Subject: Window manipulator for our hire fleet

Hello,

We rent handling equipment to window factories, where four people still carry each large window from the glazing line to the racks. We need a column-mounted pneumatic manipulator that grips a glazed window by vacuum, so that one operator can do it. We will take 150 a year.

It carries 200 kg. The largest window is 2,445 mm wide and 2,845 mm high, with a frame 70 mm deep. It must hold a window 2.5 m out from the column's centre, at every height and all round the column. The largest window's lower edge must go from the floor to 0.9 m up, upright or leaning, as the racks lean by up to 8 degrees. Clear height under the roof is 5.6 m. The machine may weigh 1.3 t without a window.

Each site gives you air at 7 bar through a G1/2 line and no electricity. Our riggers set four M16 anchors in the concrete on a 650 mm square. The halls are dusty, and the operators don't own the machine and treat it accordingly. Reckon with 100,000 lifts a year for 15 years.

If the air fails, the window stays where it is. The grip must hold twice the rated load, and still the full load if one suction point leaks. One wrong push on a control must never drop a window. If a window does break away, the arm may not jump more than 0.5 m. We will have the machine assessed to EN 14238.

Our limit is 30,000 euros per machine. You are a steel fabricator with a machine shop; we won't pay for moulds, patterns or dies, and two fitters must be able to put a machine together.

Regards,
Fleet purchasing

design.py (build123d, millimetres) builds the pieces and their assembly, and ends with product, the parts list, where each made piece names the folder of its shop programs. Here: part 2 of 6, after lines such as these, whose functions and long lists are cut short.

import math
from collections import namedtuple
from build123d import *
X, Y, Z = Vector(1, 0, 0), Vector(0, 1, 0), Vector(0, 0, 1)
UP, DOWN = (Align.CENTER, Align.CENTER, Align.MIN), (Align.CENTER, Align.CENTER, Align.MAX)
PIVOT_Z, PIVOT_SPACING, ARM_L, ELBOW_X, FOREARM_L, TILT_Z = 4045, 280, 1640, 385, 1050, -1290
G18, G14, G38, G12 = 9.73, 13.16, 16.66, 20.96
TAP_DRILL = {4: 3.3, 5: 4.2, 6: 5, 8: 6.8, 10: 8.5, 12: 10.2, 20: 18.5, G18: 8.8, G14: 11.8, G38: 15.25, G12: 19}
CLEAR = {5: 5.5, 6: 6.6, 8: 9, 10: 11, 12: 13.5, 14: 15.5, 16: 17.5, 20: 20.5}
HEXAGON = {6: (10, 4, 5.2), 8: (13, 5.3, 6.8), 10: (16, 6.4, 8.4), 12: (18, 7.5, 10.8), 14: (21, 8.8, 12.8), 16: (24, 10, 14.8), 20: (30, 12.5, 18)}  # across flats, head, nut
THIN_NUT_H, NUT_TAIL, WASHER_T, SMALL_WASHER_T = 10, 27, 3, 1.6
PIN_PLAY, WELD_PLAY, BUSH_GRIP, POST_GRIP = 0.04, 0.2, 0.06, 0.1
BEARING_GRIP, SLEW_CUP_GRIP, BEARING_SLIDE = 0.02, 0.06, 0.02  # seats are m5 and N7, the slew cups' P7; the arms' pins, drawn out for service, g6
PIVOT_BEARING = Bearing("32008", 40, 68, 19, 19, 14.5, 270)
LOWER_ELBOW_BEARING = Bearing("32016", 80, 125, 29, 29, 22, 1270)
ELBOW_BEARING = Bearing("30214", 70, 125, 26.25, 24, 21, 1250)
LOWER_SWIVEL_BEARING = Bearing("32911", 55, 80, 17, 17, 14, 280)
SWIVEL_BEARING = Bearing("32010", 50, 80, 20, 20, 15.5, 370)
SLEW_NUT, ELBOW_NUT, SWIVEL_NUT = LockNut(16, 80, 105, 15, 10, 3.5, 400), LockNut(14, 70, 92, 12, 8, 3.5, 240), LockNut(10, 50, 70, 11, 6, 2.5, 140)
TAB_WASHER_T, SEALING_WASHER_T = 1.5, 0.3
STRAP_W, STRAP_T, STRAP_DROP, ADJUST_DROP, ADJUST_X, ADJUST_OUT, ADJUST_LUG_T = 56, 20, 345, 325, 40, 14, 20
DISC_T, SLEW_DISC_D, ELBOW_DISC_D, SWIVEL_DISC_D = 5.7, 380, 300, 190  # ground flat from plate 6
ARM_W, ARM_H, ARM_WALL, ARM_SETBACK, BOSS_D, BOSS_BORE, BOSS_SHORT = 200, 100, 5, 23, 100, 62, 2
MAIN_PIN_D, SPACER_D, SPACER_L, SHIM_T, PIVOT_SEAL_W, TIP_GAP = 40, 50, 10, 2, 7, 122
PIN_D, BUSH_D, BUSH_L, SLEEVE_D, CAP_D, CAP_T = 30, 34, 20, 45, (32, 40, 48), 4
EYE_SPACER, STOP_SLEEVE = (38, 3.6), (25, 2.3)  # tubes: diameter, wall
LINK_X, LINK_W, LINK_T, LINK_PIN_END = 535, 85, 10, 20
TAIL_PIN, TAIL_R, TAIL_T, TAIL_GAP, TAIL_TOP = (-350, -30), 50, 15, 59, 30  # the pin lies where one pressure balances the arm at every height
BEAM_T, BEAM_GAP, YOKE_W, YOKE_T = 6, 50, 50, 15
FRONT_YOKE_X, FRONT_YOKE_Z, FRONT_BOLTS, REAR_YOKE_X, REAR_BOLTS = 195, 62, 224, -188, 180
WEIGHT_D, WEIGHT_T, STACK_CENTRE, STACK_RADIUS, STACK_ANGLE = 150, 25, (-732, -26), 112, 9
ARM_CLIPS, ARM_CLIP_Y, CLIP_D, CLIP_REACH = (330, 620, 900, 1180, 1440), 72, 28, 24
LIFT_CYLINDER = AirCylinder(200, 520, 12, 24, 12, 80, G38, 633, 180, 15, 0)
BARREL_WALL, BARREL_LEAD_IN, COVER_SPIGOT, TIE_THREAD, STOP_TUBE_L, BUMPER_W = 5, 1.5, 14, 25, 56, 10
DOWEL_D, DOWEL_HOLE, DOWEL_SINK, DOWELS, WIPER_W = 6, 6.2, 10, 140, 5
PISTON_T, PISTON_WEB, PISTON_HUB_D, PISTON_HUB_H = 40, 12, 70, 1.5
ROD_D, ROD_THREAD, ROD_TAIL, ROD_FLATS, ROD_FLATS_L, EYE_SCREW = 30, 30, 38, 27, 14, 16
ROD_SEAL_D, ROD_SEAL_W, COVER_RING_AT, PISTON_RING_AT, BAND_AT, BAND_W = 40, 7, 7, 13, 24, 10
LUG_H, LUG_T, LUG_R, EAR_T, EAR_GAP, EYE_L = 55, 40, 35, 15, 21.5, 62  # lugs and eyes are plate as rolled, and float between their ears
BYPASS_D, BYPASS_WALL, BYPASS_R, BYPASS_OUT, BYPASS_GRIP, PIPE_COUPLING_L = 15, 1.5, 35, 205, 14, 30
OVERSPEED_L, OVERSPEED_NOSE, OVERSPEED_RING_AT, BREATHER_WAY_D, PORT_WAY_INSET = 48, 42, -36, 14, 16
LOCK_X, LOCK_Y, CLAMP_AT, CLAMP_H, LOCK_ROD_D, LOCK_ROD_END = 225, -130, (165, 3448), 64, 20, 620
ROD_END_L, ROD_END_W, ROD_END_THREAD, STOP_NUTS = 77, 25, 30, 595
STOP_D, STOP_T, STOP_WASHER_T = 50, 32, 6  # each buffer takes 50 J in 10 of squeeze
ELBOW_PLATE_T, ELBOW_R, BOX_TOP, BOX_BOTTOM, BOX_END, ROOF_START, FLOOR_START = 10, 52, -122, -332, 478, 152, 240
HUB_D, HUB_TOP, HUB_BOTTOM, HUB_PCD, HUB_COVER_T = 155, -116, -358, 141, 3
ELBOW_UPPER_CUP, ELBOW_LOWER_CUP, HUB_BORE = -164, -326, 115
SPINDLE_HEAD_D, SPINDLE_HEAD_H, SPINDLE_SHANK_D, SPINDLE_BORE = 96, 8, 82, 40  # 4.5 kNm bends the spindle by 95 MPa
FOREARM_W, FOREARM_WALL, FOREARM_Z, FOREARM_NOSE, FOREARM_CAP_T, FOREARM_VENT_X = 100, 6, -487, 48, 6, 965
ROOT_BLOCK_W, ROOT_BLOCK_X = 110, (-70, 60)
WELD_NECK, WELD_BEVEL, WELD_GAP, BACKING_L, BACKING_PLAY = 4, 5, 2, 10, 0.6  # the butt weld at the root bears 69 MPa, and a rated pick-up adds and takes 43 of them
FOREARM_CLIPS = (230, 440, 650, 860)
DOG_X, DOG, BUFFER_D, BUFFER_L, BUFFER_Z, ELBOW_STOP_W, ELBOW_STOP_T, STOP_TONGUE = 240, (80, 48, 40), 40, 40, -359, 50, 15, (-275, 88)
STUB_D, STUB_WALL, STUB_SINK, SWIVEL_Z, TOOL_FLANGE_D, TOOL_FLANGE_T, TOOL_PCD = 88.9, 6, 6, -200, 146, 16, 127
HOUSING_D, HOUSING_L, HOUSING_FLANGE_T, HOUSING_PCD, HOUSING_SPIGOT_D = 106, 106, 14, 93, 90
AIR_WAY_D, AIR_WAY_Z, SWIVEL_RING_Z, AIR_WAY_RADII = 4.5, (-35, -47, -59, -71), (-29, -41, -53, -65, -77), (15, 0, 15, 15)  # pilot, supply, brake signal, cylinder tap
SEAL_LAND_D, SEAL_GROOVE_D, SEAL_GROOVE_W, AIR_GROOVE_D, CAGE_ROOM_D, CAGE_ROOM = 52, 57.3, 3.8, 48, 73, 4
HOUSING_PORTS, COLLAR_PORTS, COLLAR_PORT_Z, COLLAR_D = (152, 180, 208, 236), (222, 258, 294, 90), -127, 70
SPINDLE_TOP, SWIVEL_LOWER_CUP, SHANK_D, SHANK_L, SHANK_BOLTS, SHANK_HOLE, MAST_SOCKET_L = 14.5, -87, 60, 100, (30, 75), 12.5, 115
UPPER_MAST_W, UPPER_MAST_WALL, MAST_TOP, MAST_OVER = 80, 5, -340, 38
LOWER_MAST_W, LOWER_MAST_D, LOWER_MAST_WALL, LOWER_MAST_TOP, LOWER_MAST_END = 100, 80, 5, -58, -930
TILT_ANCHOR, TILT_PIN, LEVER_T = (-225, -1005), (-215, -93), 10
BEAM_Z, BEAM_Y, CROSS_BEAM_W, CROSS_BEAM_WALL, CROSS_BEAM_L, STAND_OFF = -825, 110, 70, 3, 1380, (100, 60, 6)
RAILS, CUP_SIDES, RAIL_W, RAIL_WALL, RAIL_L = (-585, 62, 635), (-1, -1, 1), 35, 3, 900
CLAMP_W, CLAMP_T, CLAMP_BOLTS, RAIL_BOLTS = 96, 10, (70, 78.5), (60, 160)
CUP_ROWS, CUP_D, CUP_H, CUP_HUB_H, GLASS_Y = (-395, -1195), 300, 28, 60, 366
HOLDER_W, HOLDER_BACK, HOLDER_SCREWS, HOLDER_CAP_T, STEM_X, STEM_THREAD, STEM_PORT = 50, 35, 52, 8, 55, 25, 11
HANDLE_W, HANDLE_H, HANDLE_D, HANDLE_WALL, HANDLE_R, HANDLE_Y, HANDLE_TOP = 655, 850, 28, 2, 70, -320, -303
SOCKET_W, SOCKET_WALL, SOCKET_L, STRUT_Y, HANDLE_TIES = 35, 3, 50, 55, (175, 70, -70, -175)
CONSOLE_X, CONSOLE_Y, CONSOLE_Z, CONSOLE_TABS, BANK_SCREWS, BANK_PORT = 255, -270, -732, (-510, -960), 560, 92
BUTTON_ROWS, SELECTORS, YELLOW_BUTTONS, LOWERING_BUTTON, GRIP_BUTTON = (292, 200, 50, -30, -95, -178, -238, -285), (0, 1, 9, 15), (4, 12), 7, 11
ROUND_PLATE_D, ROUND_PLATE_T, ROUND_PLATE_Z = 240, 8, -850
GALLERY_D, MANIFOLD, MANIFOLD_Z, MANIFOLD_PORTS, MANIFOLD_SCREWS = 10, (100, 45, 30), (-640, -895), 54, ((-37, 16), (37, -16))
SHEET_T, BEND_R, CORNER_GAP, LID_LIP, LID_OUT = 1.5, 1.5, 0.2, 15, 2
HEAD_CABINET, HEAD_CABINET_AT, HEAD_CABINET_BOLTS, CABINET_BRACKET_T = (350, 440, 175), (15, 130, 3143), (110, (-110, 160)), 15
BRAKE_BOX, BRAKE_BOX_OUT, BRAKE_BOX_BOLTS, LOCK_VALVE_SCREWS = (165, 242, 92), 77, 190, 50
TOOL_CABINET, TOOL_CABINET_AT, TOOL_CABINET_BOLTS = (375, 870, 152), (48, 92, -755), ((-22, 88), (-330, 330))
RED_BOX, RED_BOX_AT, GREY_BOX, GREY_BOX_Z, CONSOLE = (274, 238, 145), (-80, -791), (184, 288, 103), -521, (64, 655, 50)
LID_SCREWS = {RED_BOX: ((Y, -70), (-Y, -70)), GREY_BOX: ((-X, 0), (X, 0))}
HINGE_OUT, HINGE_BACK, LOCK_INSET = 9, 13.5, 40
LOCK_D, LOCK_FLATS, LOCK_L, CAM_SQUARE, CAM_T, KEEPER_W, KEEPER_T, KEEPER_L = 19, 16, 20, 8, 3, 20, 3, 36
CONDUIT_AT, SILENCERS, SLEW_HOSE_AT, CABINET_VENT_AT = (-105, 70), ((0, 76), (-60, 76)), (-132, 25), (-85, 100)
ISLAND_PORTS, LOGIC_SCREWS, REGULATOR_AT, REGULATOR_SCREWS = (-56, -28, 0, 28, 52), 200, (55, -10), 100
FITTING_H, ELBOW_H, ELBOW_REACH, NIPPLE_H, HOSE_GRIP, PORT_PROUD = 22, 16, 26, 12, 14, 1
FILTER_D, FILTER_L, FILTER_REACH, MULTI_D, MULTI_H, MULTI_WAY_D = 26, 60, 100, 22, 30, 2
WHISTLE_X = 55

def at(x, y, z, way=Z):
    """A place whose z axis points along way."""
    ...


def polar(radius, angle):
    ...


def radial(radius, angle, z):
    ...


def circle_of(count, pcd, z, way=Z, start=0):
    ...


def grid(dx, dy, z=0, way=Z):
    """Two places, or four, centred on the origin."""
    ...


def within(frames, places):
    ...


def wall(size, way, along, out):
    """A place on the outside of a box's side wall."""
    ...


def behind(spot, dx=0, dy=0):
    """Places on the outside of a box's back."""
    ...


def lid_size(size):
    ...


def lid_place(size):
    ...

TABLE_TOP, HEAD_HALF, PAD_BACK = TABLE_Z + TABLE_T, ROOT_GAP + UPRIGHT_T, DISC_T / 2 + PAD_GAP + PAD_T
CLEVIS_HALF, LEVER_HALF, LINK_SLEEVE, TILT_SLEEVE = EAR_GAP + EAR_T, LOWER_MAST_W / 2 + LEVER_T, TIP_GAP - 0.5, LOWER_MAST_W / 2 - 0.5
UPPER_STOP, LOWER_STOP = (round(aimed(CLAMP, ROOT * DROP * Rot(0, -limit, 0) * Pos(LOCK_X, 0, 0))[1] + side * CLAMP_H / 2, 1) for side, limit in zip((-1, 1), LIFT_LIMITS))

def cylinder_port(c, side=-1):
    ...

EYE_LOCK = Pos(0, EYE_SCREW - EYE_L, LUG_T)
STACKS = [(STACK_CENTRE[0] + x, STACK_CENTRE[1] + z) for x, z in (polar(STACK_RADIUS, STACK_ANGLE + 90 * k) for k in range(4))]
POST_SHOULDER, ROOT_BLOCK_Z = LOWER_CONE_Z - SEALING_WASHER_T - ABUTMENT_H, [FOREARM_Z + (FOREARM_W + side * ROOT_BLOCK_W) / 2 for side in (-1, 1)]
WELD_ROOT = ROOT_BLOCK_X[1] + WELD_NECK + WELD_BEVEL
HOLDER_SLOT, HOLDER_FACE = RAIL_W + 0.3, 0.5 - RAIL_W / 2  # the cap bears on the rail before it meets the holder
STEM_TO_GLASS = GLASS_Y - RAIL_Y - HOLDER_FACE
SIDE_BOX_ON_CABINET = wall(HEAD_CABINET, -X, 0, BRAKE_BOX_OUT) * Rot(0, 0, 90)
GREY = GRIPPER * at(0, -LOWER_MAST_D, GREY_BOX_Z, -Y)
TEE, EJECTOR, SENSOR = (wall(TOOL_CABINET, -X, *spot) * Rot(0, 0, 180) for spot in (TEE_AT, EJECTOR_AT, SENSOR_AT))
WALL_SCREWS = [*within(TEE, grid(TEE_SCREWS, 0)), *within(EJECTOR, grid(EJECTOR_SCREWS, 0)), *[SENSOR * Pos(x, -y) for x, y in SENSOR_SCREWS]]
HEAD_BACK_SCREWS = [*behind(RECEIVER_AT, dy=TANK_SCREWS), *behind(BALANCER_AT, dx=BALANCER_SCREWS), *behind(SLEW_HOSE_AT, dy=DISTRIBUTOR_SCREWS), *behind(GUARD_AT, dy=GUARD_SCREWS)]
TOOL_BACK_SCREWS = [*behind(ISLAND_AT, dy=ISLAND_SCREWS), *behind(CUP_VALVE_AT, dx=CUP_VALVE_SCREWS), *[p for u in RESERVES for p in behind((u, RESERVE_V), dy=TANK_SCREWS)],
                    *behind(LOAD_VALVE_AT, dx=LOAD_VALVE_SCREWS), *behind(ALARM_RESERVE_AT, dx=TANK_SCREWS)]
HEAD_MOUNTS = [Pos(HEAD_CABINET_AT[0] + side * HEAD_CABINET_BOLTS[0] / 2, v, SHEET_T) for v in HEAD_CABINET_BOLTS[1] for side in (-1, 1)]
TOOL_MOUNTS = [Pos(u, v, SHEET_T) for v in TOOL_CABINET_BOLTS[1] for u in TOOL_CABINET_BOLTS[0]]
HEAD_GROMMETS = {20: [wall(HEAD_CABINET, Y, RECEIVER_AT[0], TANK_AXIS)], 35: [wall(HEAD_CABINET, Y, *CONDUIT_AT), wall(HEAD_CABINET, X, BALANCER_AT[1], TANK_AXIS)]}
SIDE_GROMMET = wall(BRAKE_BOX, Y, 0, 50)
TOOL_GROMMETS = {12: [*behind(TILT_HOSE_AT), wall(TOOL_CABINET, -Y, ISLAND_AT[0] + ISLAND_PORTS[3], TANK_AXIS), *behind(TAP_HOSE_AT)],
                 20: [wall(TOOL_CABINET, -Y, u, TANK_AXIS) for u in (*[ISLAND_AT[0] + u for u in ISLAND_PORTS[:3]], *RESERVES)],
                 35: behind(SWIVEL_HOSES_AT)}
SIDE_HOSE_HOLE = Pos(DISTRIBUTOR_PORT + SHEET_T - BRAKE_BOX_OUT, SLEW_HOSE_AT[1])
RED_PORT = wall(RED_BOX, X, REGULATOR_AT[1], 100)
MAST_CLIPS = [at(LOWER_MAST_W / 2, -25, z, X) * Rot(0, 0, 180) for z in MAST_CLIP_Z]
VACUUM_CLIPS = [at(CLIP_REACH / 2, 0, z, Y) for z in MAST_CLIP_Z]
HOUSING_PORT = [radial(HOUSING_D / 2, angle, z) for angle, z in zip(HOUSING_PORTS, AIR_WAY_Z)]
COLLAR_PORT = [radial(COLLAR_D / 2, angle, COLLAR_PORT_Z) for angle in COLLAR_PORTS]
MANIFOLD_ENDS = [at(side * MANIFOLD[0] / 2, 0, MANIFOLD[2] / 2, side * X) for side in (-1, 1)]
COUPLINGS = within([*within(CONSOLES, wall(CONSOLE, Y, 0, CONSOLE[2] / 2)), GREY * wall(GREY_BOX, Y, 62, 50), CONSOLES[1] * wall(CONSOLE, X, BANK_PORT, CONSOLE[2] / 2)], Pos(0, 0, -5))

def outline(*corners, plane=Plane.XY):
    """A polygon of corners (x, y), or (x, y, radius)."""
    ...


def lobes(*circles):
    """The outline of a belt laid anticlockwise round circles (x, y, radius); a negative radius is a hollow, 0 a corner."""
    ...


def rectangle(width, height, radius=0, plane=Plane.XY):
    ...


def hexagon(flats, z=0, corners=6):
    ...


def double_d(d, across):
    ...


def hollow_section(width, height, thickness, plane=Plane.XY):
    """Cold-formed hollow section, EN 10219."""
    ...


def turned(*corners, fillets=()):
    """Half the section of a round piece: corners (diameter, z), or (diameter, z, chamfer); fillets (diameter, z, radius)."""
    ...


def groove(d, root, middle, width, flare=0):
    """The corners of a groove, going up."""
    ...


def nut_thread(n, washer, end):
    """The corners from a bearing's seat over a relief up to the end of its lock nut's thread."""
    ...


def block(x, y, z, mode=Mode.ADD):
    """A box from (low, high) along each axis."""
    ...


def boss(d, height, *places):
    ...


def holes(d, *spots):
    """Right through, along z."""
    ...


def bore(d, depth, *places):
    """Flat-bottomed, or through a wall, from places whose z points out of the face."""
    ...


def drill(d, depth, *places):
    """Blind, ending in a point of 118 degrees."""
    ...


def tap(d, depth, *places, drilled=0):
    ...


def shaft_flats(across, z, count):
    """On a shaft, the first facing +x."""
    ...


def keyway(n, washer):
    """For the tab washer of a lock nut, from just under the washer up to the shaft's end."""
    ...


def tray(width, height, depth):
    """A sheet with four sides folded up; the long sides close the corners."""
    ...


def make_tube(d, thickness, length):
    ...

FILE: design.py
def make_end_plate(c, front):
    side = 2 * (c.tie_at + 1.25 * c.tie)
    with BuildPart() as plate:
        with BuildSketch():
            RectangleRounded(side, side, 1.25 * c.tie)
            Circle(c.bore / 2 + BARREL_WALL)
        extrude(amount=c.plate)
        holes(CLEAR[c.tie], *grid(2 * c.tie_at, 2 * c.tie_at))
        holes(DOWEL_HOLE, *grid(DOWELS, 0))
        if front:
            holes(ROD_D + 3, (0, 0))
            bore(ROD_SEAL_D, WIPER_W, Pos(0, 0, c.plate))
    return plate.part


def cylinder_cover_section(c, front):
    outside, spigot, top = c.bore + 2 * BARREL_WALL, c.bore - 0.2, c.rim + COVER_SPIGOT
    seal, bush = ROD_SEAL_W + 0.3, ROD_SEAL_W + 0.3 + BUSH_L
    gland = [(ROD_D + 1, top), (ROD_D + 1, bush), (BUSH_D, bush), (BUSH_D, seal, 0.5), (ROD_SEAL_D, seal), (ROD_SEAL_D, 0, 0.5)]
    return turned((outside, 0, 1), (outside, c.rim), (spigot, c.rim), *groove(spigot, c.bore - 6.6, c.rim + COVER_RING_AT, 4.9), (spigot, top, 1), *(gland if front else [(0, top), (0, 0)]))


def make_cylinder_cover(c, front):
    """The lift cylinder's covers have a second port on the far side, for the bypass; its rear chamber breathes through the overspeed valve there, and on across the cover."""
    ports, crossed, top = (-1, 1) if c is LIFT_CYLINDER else (-1,), c is LIFT_CYLINDER and not front, c.rim + COVER_SPIGOT
    with BuildPart() as cover:
        revolve(cylinder_cover_section(c, front))
        tap(c.port, 12, *[cylinder_port(c, side) for side in ports], drilled=28)
        drill(round(TAP_DRILL[c.port] - 3), top - c.rim / 2, *[Pos(0, side * (c.bore / 2 - PORT_WAY_INSET), top) for side in ports[crossed:]])
        if crossed:
            bore(BREATHER_WAY_D, c.bore + 2 * BARREL_WALL, cylinder_port(c))
        drill(DOWEL_D, DOWEL_SINK, *grid(DOWELS, 0, 0, -Z))
    return cover.part


def make_barrel(c):
    outside = c.bore + 2 * BARREL_WALL
    with BuildPart() as barrel:
        revolve(turned((c.bore, 0, BARREL_LEAD_IN), (outside, 0), (outside, c.barrel), (c.bore, c.barrel, BARREL_LEAD_IN)))
    return barrel.part


def tie_rod_length(c):
    return c.barrel + 2 * (c.rim + c.plate + c.tie + 2)


def make_tie_rod(c):
    with BuildPart() as rod:
        revolve(turned((0, 0), (c.tie, 0, 0.5), (c.tie, tie_rod_length(c), 0.5), (0, tie_rod_length(c))))
    return rod.part


def make_piston(c):
    """z = 0 is the face on the rod's side; the hub stands proud, so that air gets behind a piston that has bottomed."""
    land, front, back = c.bore - 1, PISTON_HUB_H, PISTON_T - PISTON_HUB_H
    with BuildPart() as piston:
        revolve(turned((25, 0), (PISTON_HUB_D, 0), (PISTON_HUB_D, front), (land, front, 1), *groove(land, c.seal_root, PISTON_RING_AT, c.seal_w),
                       *groove(land, c.bore - 3.1, BAND_AT + BAND_W / 2, BAND_W + 0.2), (land, back, 1), (PISTON_HUB_D, back), (PISTON_HUB_D, PISTON_T),
                       (48, PISTON_T), (48, PISTON_WEB), (20.2, PISTON_WEB), (20.2, 1.5), (25, 1.5)))
    return piston.part


def make_piston_rod(c):
    """z = 0 is the shoulder on the piston."""
    length = c.reach - EYE_L
    with BuildPart() as rod:
        revolve(turned((0, -ROD_TAIL), (20, -ROD_TAIL, 1.2), (20, 0), (ROD_D - PIN_PLAY, 0, 0.5), (ROD_D - PIN_PLAY, length, 1.5), (17.7, length), (17.7, length + 4), (20, length + 4),
                       (20, length + ROD_THREAD, 1.2), (0, length + ROD_THREAD)))
        shaft_flats(ROD_FLATS, (length - ROD_FLATS_L, length), 2)
    return rod.part


def make_stop_tube():
    """Lies on the lift piston, and meets the front cover once the lower end's buffer is squeezed home: the vented arm rests on it, clear of the floor."""
    return make_tube(*EYE_SPACER, STOP_TUBE_L)


BYPASS_SEAT, BYPASS_L = LIFT_CYLINDER.bore / 2 + BARREL_WALL + PORT_PROUD - BYPASS_GRIP, LIFT_CYLINDER.barrel + LIFT_CYLINDER.rim
BYPASS_PATH = ((BYPASS_SEAT + OVERSPEED_L, 0), (BYPASS_OUT, 0), (BYPASS_OUT, BYPASS_L), (BYPASS_SEAT + PIPE_COUPLING_L, BYPASS_L))


def make_bypass_pipe():
    """Of steel, as it always bears the pressure that holds the load."""
    return make_bent_tube(BYPASS_PATH, BYPASS_D, BYPASS_WALL, BYPASS_R)


def make_rod_eye():
    with BuildPart() as eye:
        extrude(lobes((-20, -EYE_L, 0), (20, -EYE_L, 0), (0, 0, 30)), LUG_T)
        holes(BUSH_D, (0, 0))
        bore(20, ROD_THREAD + 4, at(0, -EYE_L, LUG_T / 2, -Y))
        bore(TAP_DRILL[20], EYE_L - 10, at(0, -EYE_L, LUG_T / 2, -Y))
        bore(8, LUG_T / 2, EYE_LOCK)
    return eye.part


# ---------------------------------------------------------------- Pins, all about their middles

def make_pin(d, half, end_d=0, end_l=0):
    """Tapped for a cap at both ends, which may be turned down."""
    end_d -= PIN_PLAY
    step = [(d, half - end_l, 0.5), (end_d, half - end_l), (end_d, half, 1)] if end_l else [(d, half, 1)]
    with BuildPart() as pin:
        revolve(turned((0, -half), *[(c[0], -c[1], *c[2:]) for c in reversed(step)], *step, (0, half)))
        tap(10, 24, at(0, 0, half), at(0, 0, -half, -Z))
    return pin.part


def make_root_pin():
    return make_pin(MAIN_PIN_D - BEARING_SLIDE, HEAD_HALF + STRAP_T, PIN_D, STRAP_T + 0.5)


def make_tip_pin():
    return make_pin(MAIN_PIN_D - BEARING_SLIDE, TIP_GAP + ELBOW_PLATE_T)


def make_link_pin():
    return make_pin(PIN_D - PIN_PLAY, TIP_GAP + LINK_T, LINK_PIN_END, LINK_T)


def make_tail_pin():
    return make_pin(PIN_D - PIN_PLAY, TAIL_GAP + TAIL_T)


def make_clevis_pin():
    return make_pin(PIN_D - PIN_PLAY, CLEVIS_HALF)


def make_tilt_pin():
    return make_pin(PIN_D - PIN_PLAY, LEVER_HALF)


def make_pin_cap(d):
    return make_tube(d, (d - CLEAR[10]) / 2, CAP_T)


def make_bearing_spacer(length):
    with BuildPart() as spacer:
        revolve(turned((MAIN_PIN_D + BEARING_SLIDE, 0, 0.5), (SPACER_D - PIN_PLAY, 0, 1), (SPACER_D - PIN_PLAY, length, 1), (MAIN_PIN_D + BEARING_SLIDE, length, 0.5)))
    return spacer.part


def make_bearing_sleeve(plate):
    """Slides in through the fork's far plate, whatever the fork's width; the cap presses it on the cone, and shims under the cap set the bearings."""
    return make_bearing_spacer(SPACER_L + plate + SHIM_T)


def make_eye_spacer():
    return make_tube(*EYE_SPACER, BEAM_GAP - EAR_GAP)


def make_sleeve(half):
    """Welded through a hollow section, with a bush in each end."""
    with BuildPart() as sleeve:
        revolve(turned((BUSH_D, -half, 0.5), (SLEEVE_D, -half, 1), (SLEEVE_D, half, 1), (BUSH_D, half, 0.5), (BUSH_D, half - BUSH_L), (31, half - BUSH_L), (31, BUSH_L - half), (BUSH_D, BUSH_L - half)))
    return sleeve.part


# ---------------------------------------------------------------- Parallelogram

def make_arm_tube(clips=()):
    with BuildPart() as tube:
        extrude(hollow_section(ARM_W, ARM_H, ARM_WALL, Plane.YZ.offset(ARM_SETBACK)), ARM_L - 2 * ARM_SETBACK)
        bore(BOSS_D, ARM_W, *[at(x, ARM_W / 2, 0, Y) for x in (0, ARM_L)])
        bore(SLEEVE_D + WELD_PLAY, ARM_W, at(LINK_X, ARM_W / 2, 0, Y))
        for x in clips:
            bore(5, ARM_WALL, at(x, ARM_CLIP_Y - CLIP_REACH, -ARM_H / 2, -Z))
    return tube.part


def make_arm_boss(gap):
    half, shoulder, seat = gap - BOSS_SHORT, gap - SPACER_L - PIVOT_BEARING.width, PIVOT_BEARING.od - BEARING_GRIP
    with BuildPart() as arm_boss:
        revolve(turned((seat, -half, 1), (BOSS_D, -half, 2), (BOSS_D, half, 2), (seat, half, 1), (seat, shoulder), (BOSS_BORE, shoulder), (BOSS_BORE, -shoulder), (seat, -shoulder)))
    return arm_boss.part


def make_tail_cheek():
    bottom = TAIL_PIN[1] - TAIL_R
    with BuildPart() as cheek:
        extrude(lobes((*TAIL_PIN, TAIL_R), (-140, bottom + 60, 60), (15, -66, 0), (15, 66, 0), (-30, 26, 40), (-150, TAIL_TOP + 60, -60), (-225, TAIL_TOP - 60, 60)), TAIL_T)
        holes(BOSS_D, (0, 0))
        holes(PIN_D, TAIL_PIN)
    return cheek.part


def make_link():
    with BuildPart() as link:
        extrude(lobes((0, 0, 36), (-LINK_W / 2 + 40, -PIVOT_SPACING / 2, 40), (0, -PIVOT_SPACING, 36), (LINK_W / 2 - 40, -PIVOT_SPACING / 2, 40)), LINK_T)
        holes(LINK_PIN_END, (0, 0), (0, -PIVOT_SPACING))
    return link.part


def make_beam_plate():
    saddle = ARM_H / 2
    with BuildPart() as plate:
        extrude(lobes((275, saddle, 0), (268, saddle + 25, 7), (0, 110, 84), (-200, 60, 150), *[(*STACKS[k], 40) for k in (1, 2, 3)],
                      (-560, -120, -40), (-130, -50, 30), (-45, saddle - 20, -20)), BEAM_T)
        holes(CLEAR[16], *STACKS)
        holes(PIN_D + 0.5, TAIL_PIN)
        holes(12, (12, 127))
        for x, z in ((FRONT_YOKE_X, FRONT_YOKE_Z), (REAR_YOKE_X, TAIL_TOP)):
            with Locations((x, z + YOKE_T / 2 - WELD_PLAY / 2)):
                Box(YOKE_W + WELD_PLAY, YOKE_T + WELD_PLAY, BEAM_T, align=UP, mode=Mode.SUBTRACT)
    return plate.part


def make_yoke(bolts):
    with BuildPart() as yoke:
        extrude(rectangle(YOKE_W, bolts + 40, 10), YOKE_T)
        holes(CLEAR[12], *grid(0, bolts))
    return yoke.part


def make_counterweight():
    with BuildPart() as disc:
        revolve(turned((17, 0), (WEIGHT_D, 0, 2.5), (WEIGHT_D, WEIGHT_T, 2.5), (17, WEIGHT_T)))
    return disc.part


def make_lock_stud():
    """Welded on the lower arm; z = 0 is the arm's side."""
    shoulder = -LOCK_Y - ARM_W / 2 - ROD_END_W / 2
    with BuildPart() as stud:
        revolve(turned((0, 0), (40, 0), (40, shoulder - 7), (26, shoulder), (20, shoulder), (20, shoulder + ROD_END_W + NUT_TAIL, 1.2), (0, shoulder + ROD_END_W + NUT_TAIL)))
    return stud.part


def make_lock_rod():
    """z = 0 is the middle of its rod end, and z runs down the rod."""
    with BuildPart() as rod:
        revolve(turned((0, ROD_END_L - ROD_END_THREAD), (LOCK_ROD_D, ROD_END_L - ROD_END_THREAD, 0.5), (LOCK_ROD_D, LOCK_ROD_END, 0.5), (0, LOCK_ROD_END)))
    return rod.part


def make_upper_stop_sleeve():
    return make_tube(*STOP_SLEEVE, UPPER_STOP - STOP_T - STOP_WASHER_T - ROD_END_L - THIN_NUT_H)


def make_lower_stop_sleeve():
    return make_tube(*STOP_SLEEVE, STOP_NUTS - LOWER_STOP - STOP_T - STOP_WASHER_T)


# ---------------------------------------------------------------- Elbow, forearm and swivel

def make_elbow_side(seat):
    with BuildPart() as plate:
        extrude(lobes((0, 0, ELBOW_R), (0, -PIVOT_SPACING, ELBOW_R), (BOX_END, BOX_BOTTOM, 0), (BOX_END, BOX_TOP, 0), (ROOF_START, BOX_TOP + 40, -40), (ELBOW_R + 30, -50, -30)), ELBOW_PLATE_T)
        holes(seat, (0, 0), (0, -PIVOT_SPACING))
    return plate.part


def make_elbow_plate(start):
    with BuildPart() as plate:
        block((start - ELBOW_X, BOX_END - ELBOW_X), (-TIP_GAP, TIP_GAP), (0, ELBOW_PLATE_T))
        holes(HUB_D + WELD_PLAY, (0, 0))
    return plate.part


def make_elbow_floor():
    """Its tongue carries the two stops."""
    (tip, half), root = STOP_TONGUE, FLOOR_START - ELBOW_X
    with BuildPart() as floor:
        add(make_elbow_plate(FLOOR_START))
        extrude(outline((tip, -half, 20), (root, -half), (root, half), (tip, half, 20)), ELBOW_PLATE_T)
        holes(half, ((tip + root) / 2 + 15, 0))
    return floor.part


def make_elbow_hub():
    seat = ELBOW_BEARING.od - BEARING_GRIP
    with BuildPart() as hub:
        revolve(turned((seat, HUB_BOTTOM, 1), (HUB_D, HUB_BOTTOM, 1), (HUB_D, HUB_TOP, 1), (seat, HUB_TOP, 1), (seat, ELBOW_UPPER_CUP), (HUB_BORE, ELBOW_UPPER_CUP), (HUB_BORE, ELBOW_LOWER_CUP), (seat, ELBOW_LOWER_CUP)))
        tap(6, 13, *circle_of(6, HUB_PCD, HUB_BOTTOM, -Z), *circle_of(3, HUB_PCD, HUB_TOP))
    return hub.part


def make_elbow_cover():
    with BuildPart() as cover:
        Cylinder(HUB_D / 2, HUB_COVER_T, align=UP)
        holes(SPINDLE_BORE + 4, (0, 0))
        holes(CLEAR[6], *circle_of(3, HUB_PCD, 0))
    return cover.part


def make_elbow_stop():
    """Welded under the bracket's floor; about its buffer, which the forearm's dog meets at the end of the range."""
    half, top = ELBOW_STOP_W / 2, BOX_BOTTOM - BUFFER_Z
    with BuildPart() as stop:
        extrude(outline((-half, -BUFFER_D / 2 - 2, 12), (half, -BUFFER_D / 2 - 2, 12), (half, top), (-half, top)), ELBOW_STOP_T)
        holes(8, (0, 0))
    return stop.part


def make_elbow_dog():
    length, height, thickness = DOG
    with BuildPart() as dog:
        extrude(outline((-length / 2, 0), (length / 2, 0), (ELBOW_STOP_W / 2, height, 8), (-ELBOW_STOP_W / 2, height, 8)), thickness)
    return dog.part


def make_elbow_disc():
    with BuildPart() as disc:
        Cylinder(ELBOW_DISC_D / 2, DISC_T, align=UP)
        holes(LOWER_ELBOW_BEARING.od - 1, (0, 0))
        holes(8.2, *circle_of(6, HUB_PCD, 0))
    return disc.part


def make_elbow_spindle():
    """Of quenched and tempered bar, in the heights of the elbow bracket. It is pressed up through the root block, and has no shoulder where it is bent."""
    shank, low, high = SPINDLE_SHANK_D + BUSH_GRIP, LOWER_ELBOW_BEARING.bore + BEARING_GRIP, ELBOW_BEARING.bore + BEARING_GRIP
    (under, over), nut = ROOT_BLOCK_Z, ELBOW_UPPER_CUP + ELBOW_BEARING.width
    with BuildPart() as spindle:
        revolve(turned((SPINDLE_BORE + 20, under - SPINDLE_HEAD_H), (SPINDLE_HEAD_D, under - SPINDLE_HEAD_H, 1), (SPINDLE_HEAD_D, under), (shank, under), (shank, over - 6), (low, over),
                       (low, ELBOW_LOWER_CUP), (LOWER_ELBOW_BEARING.bore - 2, ELBOW_LOWER_CUP + 4), (ELBOW_BEARING.bore + 2, ELBOW_UPPER_CUP - 10), (high, ELBOW_UPPER_CUP - 4),
                       *nut_thread(ELBOW_NUT, nut, HUB_TOP - 4), (SPINDLE_BORE, HUB_TOP - 4, 2), (SPINDLE_BORE, FOREARM_Z + 40)))
        keyway(ELBOW_NUT, nut)
    return spindle.part


def make_elbow_spacer():
    inside, length = LOWER_ELBOW_BEARING.bore + 0.2, ELBOW_LOWER_CUP - LOWER_ELBOW_BEARING.width - SEALING_WASHER_T - ROOT_BLOCK_Z[1]
    with BuildPart() as spacer:
        revolve(turned((inside, 0, 0.5), (SPINDLE_HEAD_D, 0, 0.5), (SPINDLE_HEAD_D, length, 0.5), (inside, length, 0.5)))
    return spacer.part


def make_root_block():
    """In the heights of the elbow bracket. Its bevelled neck and the forearm's tube make the groove of a full-penetration butt weld, which the spigot backs."""
    def square(width, x):
        return rectangle(width, width, 2 * FOREARM_WALL - (FOREARM_W - width) / 2, Plane(at(x, 0, FOREARM_Z + FOREARM_W / 2, X)))

    inside = FOREARM_W - 2 * FOREARM_WALL
    with BuildPart() as root:
        block(ROOT_BLOCK_X, (-ROOT_BLOCK_W / 2, ROOT_BLOCK_W / 2), ROOT_BLOCK_Z)
        extrude(square(FOREARM_W, ROOT_BLOCK_X[1]), WELD_NECK)
        extrude(square(FOREARM_W, WELD_ROOT - WELD_BEVEL), WELD_BEVEL, taper=45)
        extrude(square(FOREARM_W - 2 * WELD_BEVEL, WELD_ROOT), WELD_GAP)  # the tube butts on this land, which the root pass melts
        extrude(square(inside - BACKING_PLAY, WELD_ROOT + WELD_GAP), BACKING_L)
        chamfer(root.edges().group_by(Axis.X)[-1], 1)
        bore(SPINDLE_SHANK_D, ROOT_BLOCK_W, Pos(0, 0, ROOT_BLOCK_Z[1]))
    return root.part


def make_forearm_tube():
    start = WELD_ROOT + WELD_GAP
    with BuildPart() as tube:
        extrude(hollow_section(FOREARM_W, FOREARM_W, FOREARM_WALL, Plane(at(start, 0, FOREARM_W / 2, X))), FOREARM_L + FOREARM_NOSE - start)
        bore(CLEAR[10], FOREARM_WALL, at(FOREARM_VENT_X, 0, 0, -Z))
        bore(5, FOREARM_WALL, *[at(x, CLIP_REACH, 0, -Z) for x in FOREARM_CLIPS])
    return tube.part


def make_forearm_cap():
    with BuildPart() as cap:
        extrude(rectangle(FOREARM_W, FOREARM_W, 2 * FOREARM_WALL), FOREARM_CAP_T)
    return cap.part


def make_stub():
    return make_tube(STUB_D, STUB_WALL, STUB_SINK - SWIVEL_Z - TOOL_FLANGE_T)


def make_tool_flange():
    seat, floor = STUB_D + WELD_PLAY, TOOL_FLANGE_T - STUB_SINK
    with BuildPart() as flange:
        revolve(turned((HOUSING_SPIGOT_D, 0, 0.5), (TOOL_FLANGE_D, 0, 1), (TOOL_FLANGE_D, TOOL_FLANGE_T, 1), (seat, TOOL_FLANGE_T), (seat, floor), (78, floor), (78, 3.5), (HOUSING_SPIGOT_D, 3.5)))
        holes(10, *circle_of(6, TOOL_PCD, 0))
    return flange.part


def swivel_housing_section():
    seat, spigot, land = SWIVEL_BEARING.od - BEARING_GRIP, HOUSING_SPIGOT_D - 0.2, SEAL_LAND_D + 0.2
    upper, lower = -SWIVEL_BEARING.width, SWIVEL_LOWER_CUP
    grooves = [corner for z in SWIVEL_RING_Z for corner in reversed(groove(land, SEAL_GROOVE_D, z, SEAL_GROOVE_W))]
    return turned((seat, -HOUSING_L, 0.5), (HOUSING_D, -HOUSING_L, 1), (HOUSING_D, -HOUSING_FLANGE_T), (TOOL_FLANGE_D, -HOUSING_FLANGE_T, 1), (TOOL_FLANGE_D, 0, 1), (spigot, 0), (spigot, 3, 0.5),
                  (seat, 3, 0.5), (seat, upper), (CAGE_ROOM_D, upper), (CAGE_ROOM_D, upper - CAGE_ROOM), (land, upper - CAGE_ROOM), *grooves,
                  (land, lower + CAGE_ROOM, 1.5), (CAGE_ROOM_D, lower + CAGE_ROOM), (CAGE_ROOM_D, lower), (seat, lower))

def make_swivel_housing():
    """Five O-rings lie in its bore, and the air comes in between them."""
    with BuildPart() as housing:
        revolve(swivel_housing_section())
        holes(CLEAR[10], *circle_of(6, TOOL_PCD, 0))
        tap(5, 12, *circle_of(4, HOUSING_PCD, -HOUSING_L, -Z, 45))
        tap(G18, 10, *HOUSING_PORT)
        bore(AIR_WAY_D, HOUSING_D / 2, *HOUSING_PORT)
    return housing.part


def make_swivel_disc():
    with BuildPart() as disc:
        Cylinder(SWIVEL_DISC_D / 2, DISC_T, align=UP)
        holes(COLLAR_D + 2, (0, 0))
        holes(6.2, *circle_of(4, HOUSING_PCD, 0, start=45))
    return disc.part


def swivel_spindle_section():
    """It steps down from the lower seat over the seals' land to the upper seat, and every edge that passes a seal is a ramp."""
    low, high, shank = LOWER_SWIVEL_BEARING.bore + BEARING_GRIP, SWIVEL_BEARING.bore + BEARING_GRIP, SHANK_D - PIN_PLAY
    collar, shoulder, upper = MAST_TOP - SWIVEL_Z, SWIVEL_LOWER_CUP - LOWER_SWIVEL_BEARING.width - SEALING_WASHER_T, -SWIVEL_BEARING.width
    grooves = [corner for z in sorted(AIR_WAY_Z) for corner in groove(SEAL_LAND_D, AIR_GROOVE_D, z, 3, flare=2.5)]
    return turned((0, collar - SHANK_L), (shank, collar - SHANK_L, 2), (shank, collar), (COLLAR_D, collar), (COLLAR_D, -HOUSING_L - 8, 1), (62, -HOUSING_L - 8), (62, shoulder),
                  (low, shoulder), (low, SWIVEL_LOWER_CUP), (SEAL_LAND_D, SWIVEL_LOWER_CUP + 3), *grooves, (SEAL_LAND_D, upper - 5), (high, upper - 1),
                  *nut_thread(SWIVEL_NUT, 0, SPINDLE_TOP), (0, SPINDLE_TOP))


def make_swivel_spindle():
    """Four air ways run from grooves between O-rings to ports in the collar."""
    collar = MAST_TOP - SWIVEL_Z
    with BuildPart() as spindle:
        revolve(swivel_spindle_section())
        for angle, radius, z, port in zip(COLLAR_PORTS, AIR_WAY_RADII, AIR_WAY_Z, COLLAR_PORT):
            tap(12, 15, Pos(*polar(radius, angle), SPINDLE_TOP), drilled=SPINDLE_TOP - COLLAR_PORT_Z + 1)
            bore(AIR_WAY_D, SEAL_LAND_D / 2 - radius, radial(SEAL_LAND_D / 2, angle, z))
            tap(G18, 10, port)
            bore(AIR_WAY_D, COLLAR_D / 2 - radius, port)
        bore(SHANK_HOLE, COLLAR_D, *[at(0, COLLAR_D / 2, collar - drop, Y) for drop in SHANK_BOLTS])
        keyway(SWIVEL_NUT, 0)
    return spindle.part


# ---------------------------------------------------------------- Tool

def make_mast_socket():
    """Welded on the mast's end; two bolts go through the spindle's shank and draw the bore onto it."""
    with BuildPart() as socket:
        Box(UPPER_MAST_W, UPPER_MAST_W, MAST_SOCKET_L, align=DOWN)
        holes(SHANK_D, (0, 0))
        Cone(SHANK_D / 2 - 1, SHANK_D / 2 + 1, 2, align=DOWN, mode=Mode.SUBTRACT)
        bore(SHANK_HOLE, UPPER_MAST_W, *[at(0, UPPER_MAST_W / 2, -drop, Y) for drop in SHANK_BOLTS])
    return socket.part


def make_upper_mast():
    tilt = TILT_Z - MAST_TOP + MAST_SOCKET_L
    with BuildPart() as mast:
        extrude(hollow_section(UPPER_MAST_W, UPPER_MAST_W, UPPER_MAST_WALL), tilt - MAST_OVER)
        bore(SLEEVE_D + WELD_PLAY, UPPER_MAST_W, at(UPPER_MAST_W / 2, 0, tilt, X))
    return mast.part


def make_tilt_bracket():
    """About the cylinder's pin; x points away from the mast."""
    mast = TILT_ANCHOR[0] + UPPER_MAST_W / 2
    with BuildPart() as bracket:
        extrude(outline((mast, -42), (60, -42, 5), (60, 28, 5), (mast + 75, 28, 40), (mast, 105)), EAR_T)
        holes(PIN_D, (0, 0))
    return bracket.part


def make_cabinet_bar():
    spots = [(TOOL_CABINET_AT[1] + u, 0) for u in TOOL_CABINET_BOLTS[0]]
    with BuildPart() as bar:
        extrude(outline((-28, -20), (spots[1][0] + 20, -20, 8), (spots[1][0] + 20, 20, 8), (-28, 20)), TOOL_CABINET_AT[0] - UPPER_MAST_W / 2)
        holes(8, *spots)
    return bar.part


def make_tilt_lever():
    """About the tilt axis; x points at the operator."""
    pin = (-TILT_PIN[0], TILT_PIN[1])
    with BuildPart() as lever:
        extrude(lobes((0, 0, 38), (24, -124, 12), (*pin, 42), (110, -8, -30)), LEVER_T)
        holes(PIN_D, (0, 0), pin)
    return lever.part


def make_lower_mast():
    """About the tilt axis."""
    with BuildPart() as mast:
        extrude(hollow_section(LOWER_MAST_W, LOWER_MAST_D, LOWER_MAST_WALL, Plane(Pos(0, -LOWER_MAST_D / 2, LOWER_MAST_END))), LOWER_MAST_TOP - LOWER_MAST_END)
        bore(5, LOWER_MAST_WALL, *within([at(0, 0, z, Y) for z in MANIFOLD_Z], [Pos(*spot) for spot in MANIFOLD_SCREWS]))
        bore(5, LOWER_MAST_WALL, *within(at(0, -LOWER_MAST_D, GREY_BOX_Z, -Y), grid(0, LOGIC_SCREWS)), *within(MAST_CLIPS + VACUUM_CLIPS, Pos(CLIP_REACH, 0)))
    return mast.part


def make_stand_off():
    with BuildPart() as tube:
        extrude(hollow_section(*STAND_OFF), BEAM_Y - CLAMP_T)
    return tube.part


def make_round_plate():
    with BuildPart() as plate:
        Cylinder(ROUND_PLATE_D / 2, ROUND_PLATE_T, align=UP)
        holes(6, *within(Pos(RED_BOX_AT[0] + REGULATOR_AT[0], RED_BOX_AT[1] + REGULATOR_AT[1] - ROUND_PLATE_Z), grid(0, REGULATOR_SCREWS)))
        holes(9, *[polar(ROUND_PLATE_D / 2 - 16, angle) for angle in range(-150, 0, 30)])
    return plate.part


def make_mast_plate():
    with BuildPart() as plate:
        extrude(rectangle(2 * RAILS[1] + CLAMP_W, CLAMP_BOLTS[1] + 26, 6), CLAMP_T)
        holes(8, *within(grid(2 * RAILS[1], 0), grid(*CLAMP_BOLTS)))
        holes(12, (0, 0))  # vents the stand-off
    return plate.part


def make_clamp_plate():
    with BuildPart() as plate:
        extrude(rectangle(CLAMP_W, CLAMP_BOLTS[1] + 26, 6), CLAMP_T)
        holes(8, *grid(*CLAMP_BOLTS))
    return plate.part


def make_rail_plate():
    with BuildPart() as plate:
        extrude(rectangle(CLAMP_W, RAIL_BOLTS[1] + 26, 6), CLAMP_T)
        holes(CLEAR[8], *grid(*CLAMP_BOLTS))
        holes(8, *grid(*RAIL_BOLTS))
    return plate.part


def make_rail_strap():
    with BuildPart() as strap:
        extrude(rectangle(CLAMP_W, 26, 6), CLAMP_T)
        holes(CLEAR[8], *grid(RAIL_BOLTS[0], 0))
    return strap.part


def make_cross_beam():
    with BuildPart() as beam:
        extrude(hollow_section(CROSS_BEAM_W, CROSS_BEAM_W, CROSS_BEAM_WALL), CROSS_BEAM_L / 2, both=True)
    return beam.part


def make_rail():
    with BuildPart() as rail:
        extrude(hollow_section(RAIL_W, RAIL_W, RAIL_WALL), RAIL_L / 2, both=True)
    return rail.part


def make_cup_holder():
    half, slot = HOLDER_W / 2, HOLDER_SLOT / 2
    with BuildPart() as holder:
        block((-HOLDER_BACK, STEM_X + 22), (-half, half), (0, HOLDER_W))
        block((-slot, slot), (-half, half), (0, RAIL_W / 2 - HOLDER_FACE), Mode.SUBTRACT)
        holes(CLEAR[20], (STEM_X, 0))
        tap(6, 15, *grid(HOLDER_SCREWS, 0, 0, -Z))
    return holder.part


def make_holder_cap():
    with BuildPart() as cap:
        extrude(rectangle(2 * HOLDER_BACK, HOLDER_W, 3), HOLDER_CAP_T)
        holes(CLEAR[6], *grid(HOLDER_SCREWS, 0))
    return cap.part


def make_cup_stem():
    """z = 0 is the holder's rear face."""
    cup = STEM_TO_GLASS - CUP_H - CUP_HUB_H
    with BuildPart() as stem:
        revolve(turned((TAP_DRILL[G14], -NUT_TAIL), (20, -NUT_TAIL, 1.2), (20, HOLDER_W), (34, HOLDER_W, 1), (34, cup, 1), (17.7, cup), (17.7, cup + 4), (20, cup + 4),
                       (20, cup + STEM_THREAD, 1.2), (TAP_DRILL[G14], cup + STEM_THREAD)))
        bore(G14, STEM_PORT, at(0, 0, -NUT_TAIL, -Z))
    return stem.part


def make_manifold():
    length, width, height = MANIFOLD
    with BuildPart() as manifold:
        Box(length, width, height, align=UP)
        bore(GALLERY_D, length, MANIFOLD_ENDS[0])
        tap(G14, 10, *MANIFOLD_ENDS)
        tap(G14, 9.5, *grid(MANIFOLD_PORTS, 0, height), drilled=21)
        holes(CLEAR[5], *MANIFOLD_SCREWS)
    return manifold.part


def make_bent_tube(corners, d, thickness, radius):
    with BuildPart() as tube:
        with BuildLine() as path:
            FilletPolyline(*corners, radius=radius)
        with BuildSketch(Plane.YZ.offset(corners[0][0])):
            Circle(d / 2)
            Circle(d / 2 - thickness, mode=Mode.SUBTRACT)
        sweep(path=path.line)
    return tube.part


HANDLE_PATH = ((1, 0), (HANDLE_W / 2, 0), (HANDLE_W / 2, HANDLE_H), (1, HANDLE_H))
STRUT_PATH = ((SOCKET_W / 2, 0), (STRUT_Y - HANDLE_Y, 0), (STRUT_Y - HANDLE_Y, BEAM_Z - STAND_OFF[1] / 2 - HANDLE_TOP + HANDLE_H))


def make_handle_half():
    return make_bent_tube(HANDLE_PATH, HANDLE_D, HANDLE_WALL, HANDLE_R)


def make_handle_strut():
    return make_bent_tube(STRUT_PATH, HANDLE_D, HANDLE_WALL, HANDLE_R)


def make_handle_socket():
    with BuildPart() as socket:
        extrude(hollow_section(SOCKET_W, SOCKET_W, SOCKET_WALL), SOCKET_L / 2, both=True)
    return socket.part


def make_handle_bracket():
    """About the handle's top rail; x points at the mast."""
    mast = -LOWER_MAST_D - HANDLE_Y
    with BuildPart() as bracket:
        extrude(outline((SOCKET_W / 2, -11), (mast, -60), (mast, 11), (SOCKET_W / 2, 11)), CLAMP_T)
    return bracket.part


def make_console_tab():
    """About the handle's upright; x points at the console."""
    console, front = HANDLE_W / 2 - CONSOLE_X - CONSOLE[0] / 2, CONSOLE_Y - HANDLE_Y
    with BuildPart() as tab:
        extrude(outline((0, 0), (18, 0, 3), (console, front + 5), (console, front + 30), (console - 12, front + 30, 5), (-9, 16)), 4)
        holes(HANDLE_D, (0, 0))
    return tab.part


# ---------------------------------------------------------------- Cabinets and boxes

def make_head_cabinet():
    with BuildPart() as cabinet:
        tray(*HEAD_CABINET)
        bore(CLEAR[8], SHEET_T, *HEAD_MOUNTS)
        bore(CLEAR[6], SHEET_T, *HEAD_BACK_SCREWS, *within(SIDE_BOX_ON_CABINET, [*grid(0, BRAKE_BOX_BOLTS), *grid(0, LOCK_VALVE_SCREWS)]))
        bore(18, SHEET_T, *behind(SLEW_HOSE_AT), SIDE_BOX_ON_CABINET * SIDE_HOSE_HOLE)
        bore(14, SHEET_T, *behind(CABINET_VENT_AT))
        bore(30, SHEET_T, *[wall(HEAD_CABINET, -Y, *spot) for spot in SILENCERS])
        for d, places in HEAD_GROMMETS.items():
            bore(d, SHEET_T, *places)
    return cabinet.part


def make_brake_box():
    with BuildPart() as box:
        tray(*BRAKE_BOX)
        holes(CLEAR[6], *grid(0, BRAKE_BOX_BOLTS), *grid(0, LOCK_VALVE_SCREWS))
        holes(18, SIDE_HOSE_HOLE)
        bore(12, SHEET_T, SIDE_GROMMET)
    return box.part


def make_tool_cabinet():
    with BuildPart() as cabinet:
        tray(*TOOL_CABINET)
        bore(CLEAR[8], SHEET_T, *TOOL_MOUNTS)
        bore(CLEAR[6], SHEET_T, *TOOL_BACK_SCREWS, *WALL_SCREWS)
        bore(14, SHEET_T, SENSOR)
        bore(CLEAR[10], SHEET_T, SENSOR * Pos(WHISTLE_X, 0))
        for d, places in TOOL_GROMMETS.items():
            bore(d, SHEET_T, *places)
    return cabinet.part


def make_door(size, locks):
    with BuildPart() as door:
        tray(*lid_size(size))
        for v in locks:  # the double-D hole of a 19 mm cam lock
            extrude(Pos(size[0] / 2 - LOCK_INSET, v) * double_d(LOCK_D + 0.4, LOCK_FLATS + 0.4), SHEET_T, mode=Mode.SUBTRACT)
    return door.part


def make_keeper():
    """An angle, welded inside the cabinet's wall for the lock's cam to turn behind."""
    with BuildPart() as keeper:
        extrude(outline((0, 0), (KEEPER_W, 0), (KEEPER_W, KEEPER_T), (KEEPER_T, KEEPER_T), (KEEPER_T, KEEPER_W), (0, KEEPER_W), plane=Plane.XZ), KEEPER_L / 2, both=True)
    return keeper.part


def lid_screws(size, out=0):
    return [wall(size, way, along, size[2] - 7) * Pos(0, 0, out) for way, along in LID_SCREWS[size]]


def make_lid(size):
    with BuildPart() as lid:
        tray(*lid_size(size))
        bore(3.9, SHEET_T, *within(lid_place(size).inverse(), lid_screws(size, LID_OUT)))
    return lid.part


def make_regulator_box():
    with BuildPart() as box:
        tray(*RED_BOX)
        bore(CLEAR[6], SHEET_T, *behind(REGULATOR_AT, dy=REGULATOR_SCREWS))
        bore(MULTI_D + 1, SHEET_T, RED_PORT)
        bore(2.7, SHEET_T, *lid_screws(RED_BOX))
    return box.part


def make_logic_box():
    with BuildPart() as box:
        tray(*GREY_BOX)
        holes(CLEAR[5], *grid(0, LOGIC_SCREWS))
        bore(MULTI_D + 1, SHEET_T, GREY.inverse() * COUPLINGS[2] * Pos(0, 0, 5))
        bore(2.7, SHEET_T, *lid_screws(GREY_BOX))
    return box.part


def make_console(side_port):
    with BuildPart() as console:
        tray(*CONSOLE)
        holes(22.5, *[(0, v) for v in BUTTON_ROWS])  # IEC 60947-5-1 holes for 22 mm heads
        bore(MULTI_D + 1, SHEET_T, wall(CONSOLE, Y, 0, CONSOLE[2] / 2))
        if side_port:
            bore(MULTI_D + 1, SHEET_T, wall(CONSOLE, X, BANK_PORT, CONSOLE[2] / 2))
    return console.part


def make_console_cover():
    with BuildPart() as cover:
        tray(*lid_size(CONSOLE))
        holes(CLEAR[6], *grid(0, BANK_SCREWS))
    return cover.part


# ---------------------------------------------------------------- Standard parts

def make_hex_bolt(d, length):
    with BuildPart() as bolt:
        extrude(hexagon(HEXAGON[d][0]), HEXAGON[d][1])
        revolve(turned((0, -length), (d, -length, 0.6), (d, 0), (0, 0)))
    return bolt.part


def make_cap_screw(d, length):
    head = {5: 8.5, 6: 10, 8: 13, 10: 16, 14: 21}[d]
    with BuildPart() as screw:
        revolve(turned((0, -length), (d, -length, 0.6), (d, 0), (head, 0), (head, d, d / 12), (0, d)))
        extrude(hexagon(0.8 * d, d), -d / 2, mode=Mode.SUBTRACT)
    return screw.part


def make_button_screw(d, length):
    with BuildPart() as screw:
        revolve(turned((0, -length), (d, -length, 0.6), (d, 0), (1.75 * d, 0), (1.75 * d, 0.1 * d), (1.4 * d, 0.38 * d), (0.8 * d, 0.55 * d), (0, 0.55 * d)))
        extrude(hexagon(0.6 * d, 0.55 * d), -0.35 * d, mode=Mode.SUBTRACT)
    return screw.part


SHOULDER_SCREWS = {6: (5, 9.5, 10, 4.5), 8: (6, 11, 13, 5.5)}  # ISO 7379, by the shoulder: thread, its length, head, its height


def make_shoulder_screw(d, length):
    """z = 0 is the shoulder's seat."""
    size, tail, head, height = SHOULDER_SCREWS[d]
    with BuildPart() as screw:
        revolve(turned((0, -tail), (size, -tail, 0.5), (size, 0), (d, 0), (d, length), (head, length), (head, length + height, 0.5), (0, length + height)))
        extrude(hexagon(d / 2, length + height), -0.6 * height, mode=Mode.SUBTRACT)
    return screw.part


def make_dowel(d, length):
    with BuildPart() as dowel:
        revolve(turned((0, 0), (d, 0, 0.4), (d, length, 0.4), (0, length)))
    return dowel.part


def make_buffer():
    with BuildPart() as buffer:
        revolve(turned((0, 2), (BUFFER_D, 2), (BUFFER_D, BUFFER_L, 3), (0, BUFFER_L)))
    return buffer.part


def make_buffer_stud():
    with BuildPart() as stud:
        revolve(turned((0, -14), (8, -14, 0.6), (8, 0), (BUFFER_D, 0), (BUFFER_D, 2), (0, 2)))
    return stud.part


def make_tapping_screw():
    with BuildPart() as screw:
        revolve(turned((0, -9.5), (3.5, -7), (3.5, 0), (7, 0), (7, 2.6, 1), (0, 2.6)))
    return screw.part


def make_nut(d, flats=0, height=0):
    with BuildPart() as nut:
        extrude(hexagon(flats or HEXAGON[d][0]), height or HEXAGON[d][2])
        Hole(d / 2)
    return nut.part


def make_insert_nut(d):
    across, _, height = HEXAGON[d]
    with BuildPart() as nut:
        extrude(hexagon(across), height)
        revolve(turned((0, height), (0.94 * across, height), (0.8 * across, height + 0.3 * d), (0, height + 0.3 * d)))
        Hole(d / 2)
    return nut.part


def make_set_screw(d, length):
    with BuildPart() as screw:
        revolve(turned((0, -length), (d, -length, d / 12), (d, 0), (0, 0)))
        extrude(hexagon(d / 2), -0.4 * d, mode=Mode.SUBTRACT)
    return screw.part


def make_threaded_rod(d, length):
    with BuildPart() as rod:
        revolve(turned((0, -length), (d, -length, 0.6), (d, 0), (0, 0)))
    return rod.part


def make_o_ring(d, cord):
    with BuildPart() as ring:
        Torus((d + cord) / 2, cord / 2)
    return ring.part


def make_bush():
    with BuildPart() as bush:
        revolve(turned((PIN_D + 0.02, 0), (BUSH_D + BUSH_GRIP, 0, 0.6), (BUSH_D + BUSH_GRIP, BUSH_L, 0.6), (PIN_D + 0.02, BUSH_L)))
    return bush.part


def make_guide_band(c):
    with BuildPart() as band:
        add(make_tube(c.bore - 0.1, 1.5, BAND_W))
        block((0, c.bore), (-1, 1), (0, BAND_W), Mode.SUBTRACT)
    return band.part


def make_piston_seal(c):
    """Its lips lie at z = 0, toward the air."""
    root, width = c.seal_root, c.seal_w - 1
    with BuildPart() as seal:
        revolve(turned((root - 2.4, 0), (root + 3, 0), (root + 7, 8), (c.bore - 7, 8), (c.bore - 3, 0), (c.bore + 2.4, 0), (c.bore - 1, width), (root, width)))
    return seal.part


def make_lip_seal(shaft, od, width):
    """Its open side is at z = 0; the shaft spreads its lip."""
    with BuildPart() as seal:
        revolve(turned((od + 0.3, 0, 0.6), (od + 0.3, width), (shaft + 2, width), (shaft - 1.1, 0.35 * width), (shaft + 2, 0.1 * width), (shaft + 4, 0.1 * width), (shaft + 4, 0.7 * width), (od - 3, 0.7 * width), (od - 3, 0)))
    return seal.part


def raceways(b):
    """The apex of a bearing's cones, the distance from it to the rollers, their lean and their half angle."""
    mean, lean = (b.bore + b.od) / 4, math.radians(13)
    reach = mean / math.sin(lean)
    return b.width - 0.53 * b.cone - mean / math.tan(lean), reach, lean, math.atan(0.115 * (b.od - b.bore) / reach)


def make_bearing_cup(b):
    apex, _, lean, half = raceways(b)
    track = [(2 * (z - apex) * math.tan(lean + half) + 0.08, z) for z in (b.cup, 0)]
    with BuildPart() as cup:
        revolve(turned((b.od, 0, 1), (b.od, b.cup), *track))
    return cup.part


def make_bearing_cone(b):
    apex, reach, lean, half = raceways(b)
    roller, length = 2 * reach * math.tan(half), 0.68 * b.cone
    (small, low), (large, high) = [(2 * (z - apex) * math.tan(lean - half) + 0.4, z) for z in (b.width - 0.87 * b.cone, b.width - 0.19 * b.cone)]
    count = int(math.pi * (b.bore + b.od) / 2 / (1.2 * roller))
    with BuildPart() as cone:
        revolve(turned((b.bore, b.width - b.cone), (small + 0.2 * roller, b.width - b.cone), (small + 0.2 * roller, low), (small, low), (large, high),
                       (large + 0.7 * roller, high), (large + 0.7 * roller, b.width), (b.bore, b.width, 1)))
        with Locations(*[Rot(0, 0, 360 * (k + 0.5) / count) * Pos(0, 0, apex) * Rot(0, math.degrees(lean), 0) * Pos(0, 0, reach) for k in range(count)]):
            Cone((reach - length / 2) * math.tan(half), (reach + length / 2) * math.tan(half), length)
    return cone.part


def make_sealing_washer(b):
    """In the bearing's heights: it is clamped behind the cone, and its rim runs at the cup's face."""
    rim, back = b.od - 2, b.width + SEALING_WASHER_T
    with BuildPart() as washer:
        revolve(turned((b.bore + 0.1, b.width), (rim - 2 * SEALING_WASHER_T, b.width), (rim - 2 * SEALING_WASHER_T, b.cup + 0.05), (rim, b.cup + 0.05), (rim, back), (b.bore + 0.1, back)))
    return washer.part


def make_lock_nut(n):
    with BuildPart() as nut:
        revolve(turned((n.d, 0), (n.od, 0, 2), (n.od, n.h), (n.d, n.h)))
        with PolarLocations(n.od / 2, 4):
            Box(6, 7, n.h, align=UP, mode=Mode.SUBTRACT)
    return nut.part


def make_tab_washer(n):
    """One of its 13 tabs is bent into a slot of the nut once the bearings are set."""
    with BuildPart() as washer:
        add(make_tube(n.od - 6, (n.od - 6 - n.d) / 2 - 0.2, TAB_WASHER_T))
        with PolarLocations(n.od / 2 - 2, 13):
            Box(6, 6, TAB_WASHER_T, align=UP)
        block((n.od / 2 - 1, n.od), (-3, 3), (0, TAB_WASHER_T), Mode.SUBTRACT)
        block((n.od / 2 - 1 - TAB_WASHER_T, n.od / 2 - 1), (-3, 3), (0, 6))
        block((n.d / 2 - n.tab, n.d / 2 + 1), (0.2 - n.keyway / 2, n.keyway / 2 - 0.2), (0, TAB_WASHER_T))
    return washer.part


def make_grommet(hole, panel=SHEET_T):
    inside = {12: 8, 20: 16, 35: 28, 44: 34}[hole]
    with BuildPart() as grommet:
        revolve(turned((inside, -panel - 2), (hole + 1.5, -panel - 2, 1), (hole + 1.5, -panel), (hole, -panel), (hole, 0), (hole + 4, 0), (hole + 4, 2, 1), (inside, 2)))
    return grommet.part


def make_tube_plug(width, height, thickness):
    # z = 0 is the tube's end; the ribs are drawn as they lie once pressed in
    def inside(less, z):
        return rectangle(width - 2 * thickness - less, height - 2 * thickness - less, thickness, Plane.XY.offset(z))

    with BuildPart() as plug:
        extrude(rectangle(width, height, 2 * thickness), 4)
        chamfer(plug.edges().group_by(Axis.Z)[-1], 1.5)
        extrude(inside(3, 0), -16)
        for z in (-5, -9, -13):
            extrude(inside(-0.08, z), -1)
        extrude(inside(8, 0), -16, mode=Mode.SUBTRACT)
    return plug.part


def make_hose_clip(d):
    with BuildPart() as clip:
        boss(d + 4, 15, at(0, -7.5, d / 2 + 2.1, Y))
        block((0, CLIP_REACH + 8), (-7.5, 7.5), (0, 2))
        bore(d, 15, at(0, 7.5, d / 2 + 2.1, Y))
        holes(5.3, (CLIP_REACH, 0))
    return clip.part


def make_rod_end():
    """ISO 12240-4; the shank points down."""
    with BuildPart() as rod_end:
        boss(46, 18, at(0, -9, 0, Y))
        revolve(turned((0, -ROD_END_L), (27.5, -ROD_END_L), (27.5, -32), (17, -20), (0, -20)))
        extrude(hexagon(30, -ROD_END_L), 10)
        Sphere(17.5, rotation=(90, 0, 0), mode=Mode.SUBTRACT)
        bore(20, ROD_END_THREAD + 3, at(0, 0, -ROD_END_L, -Z))
    return rod_end.part
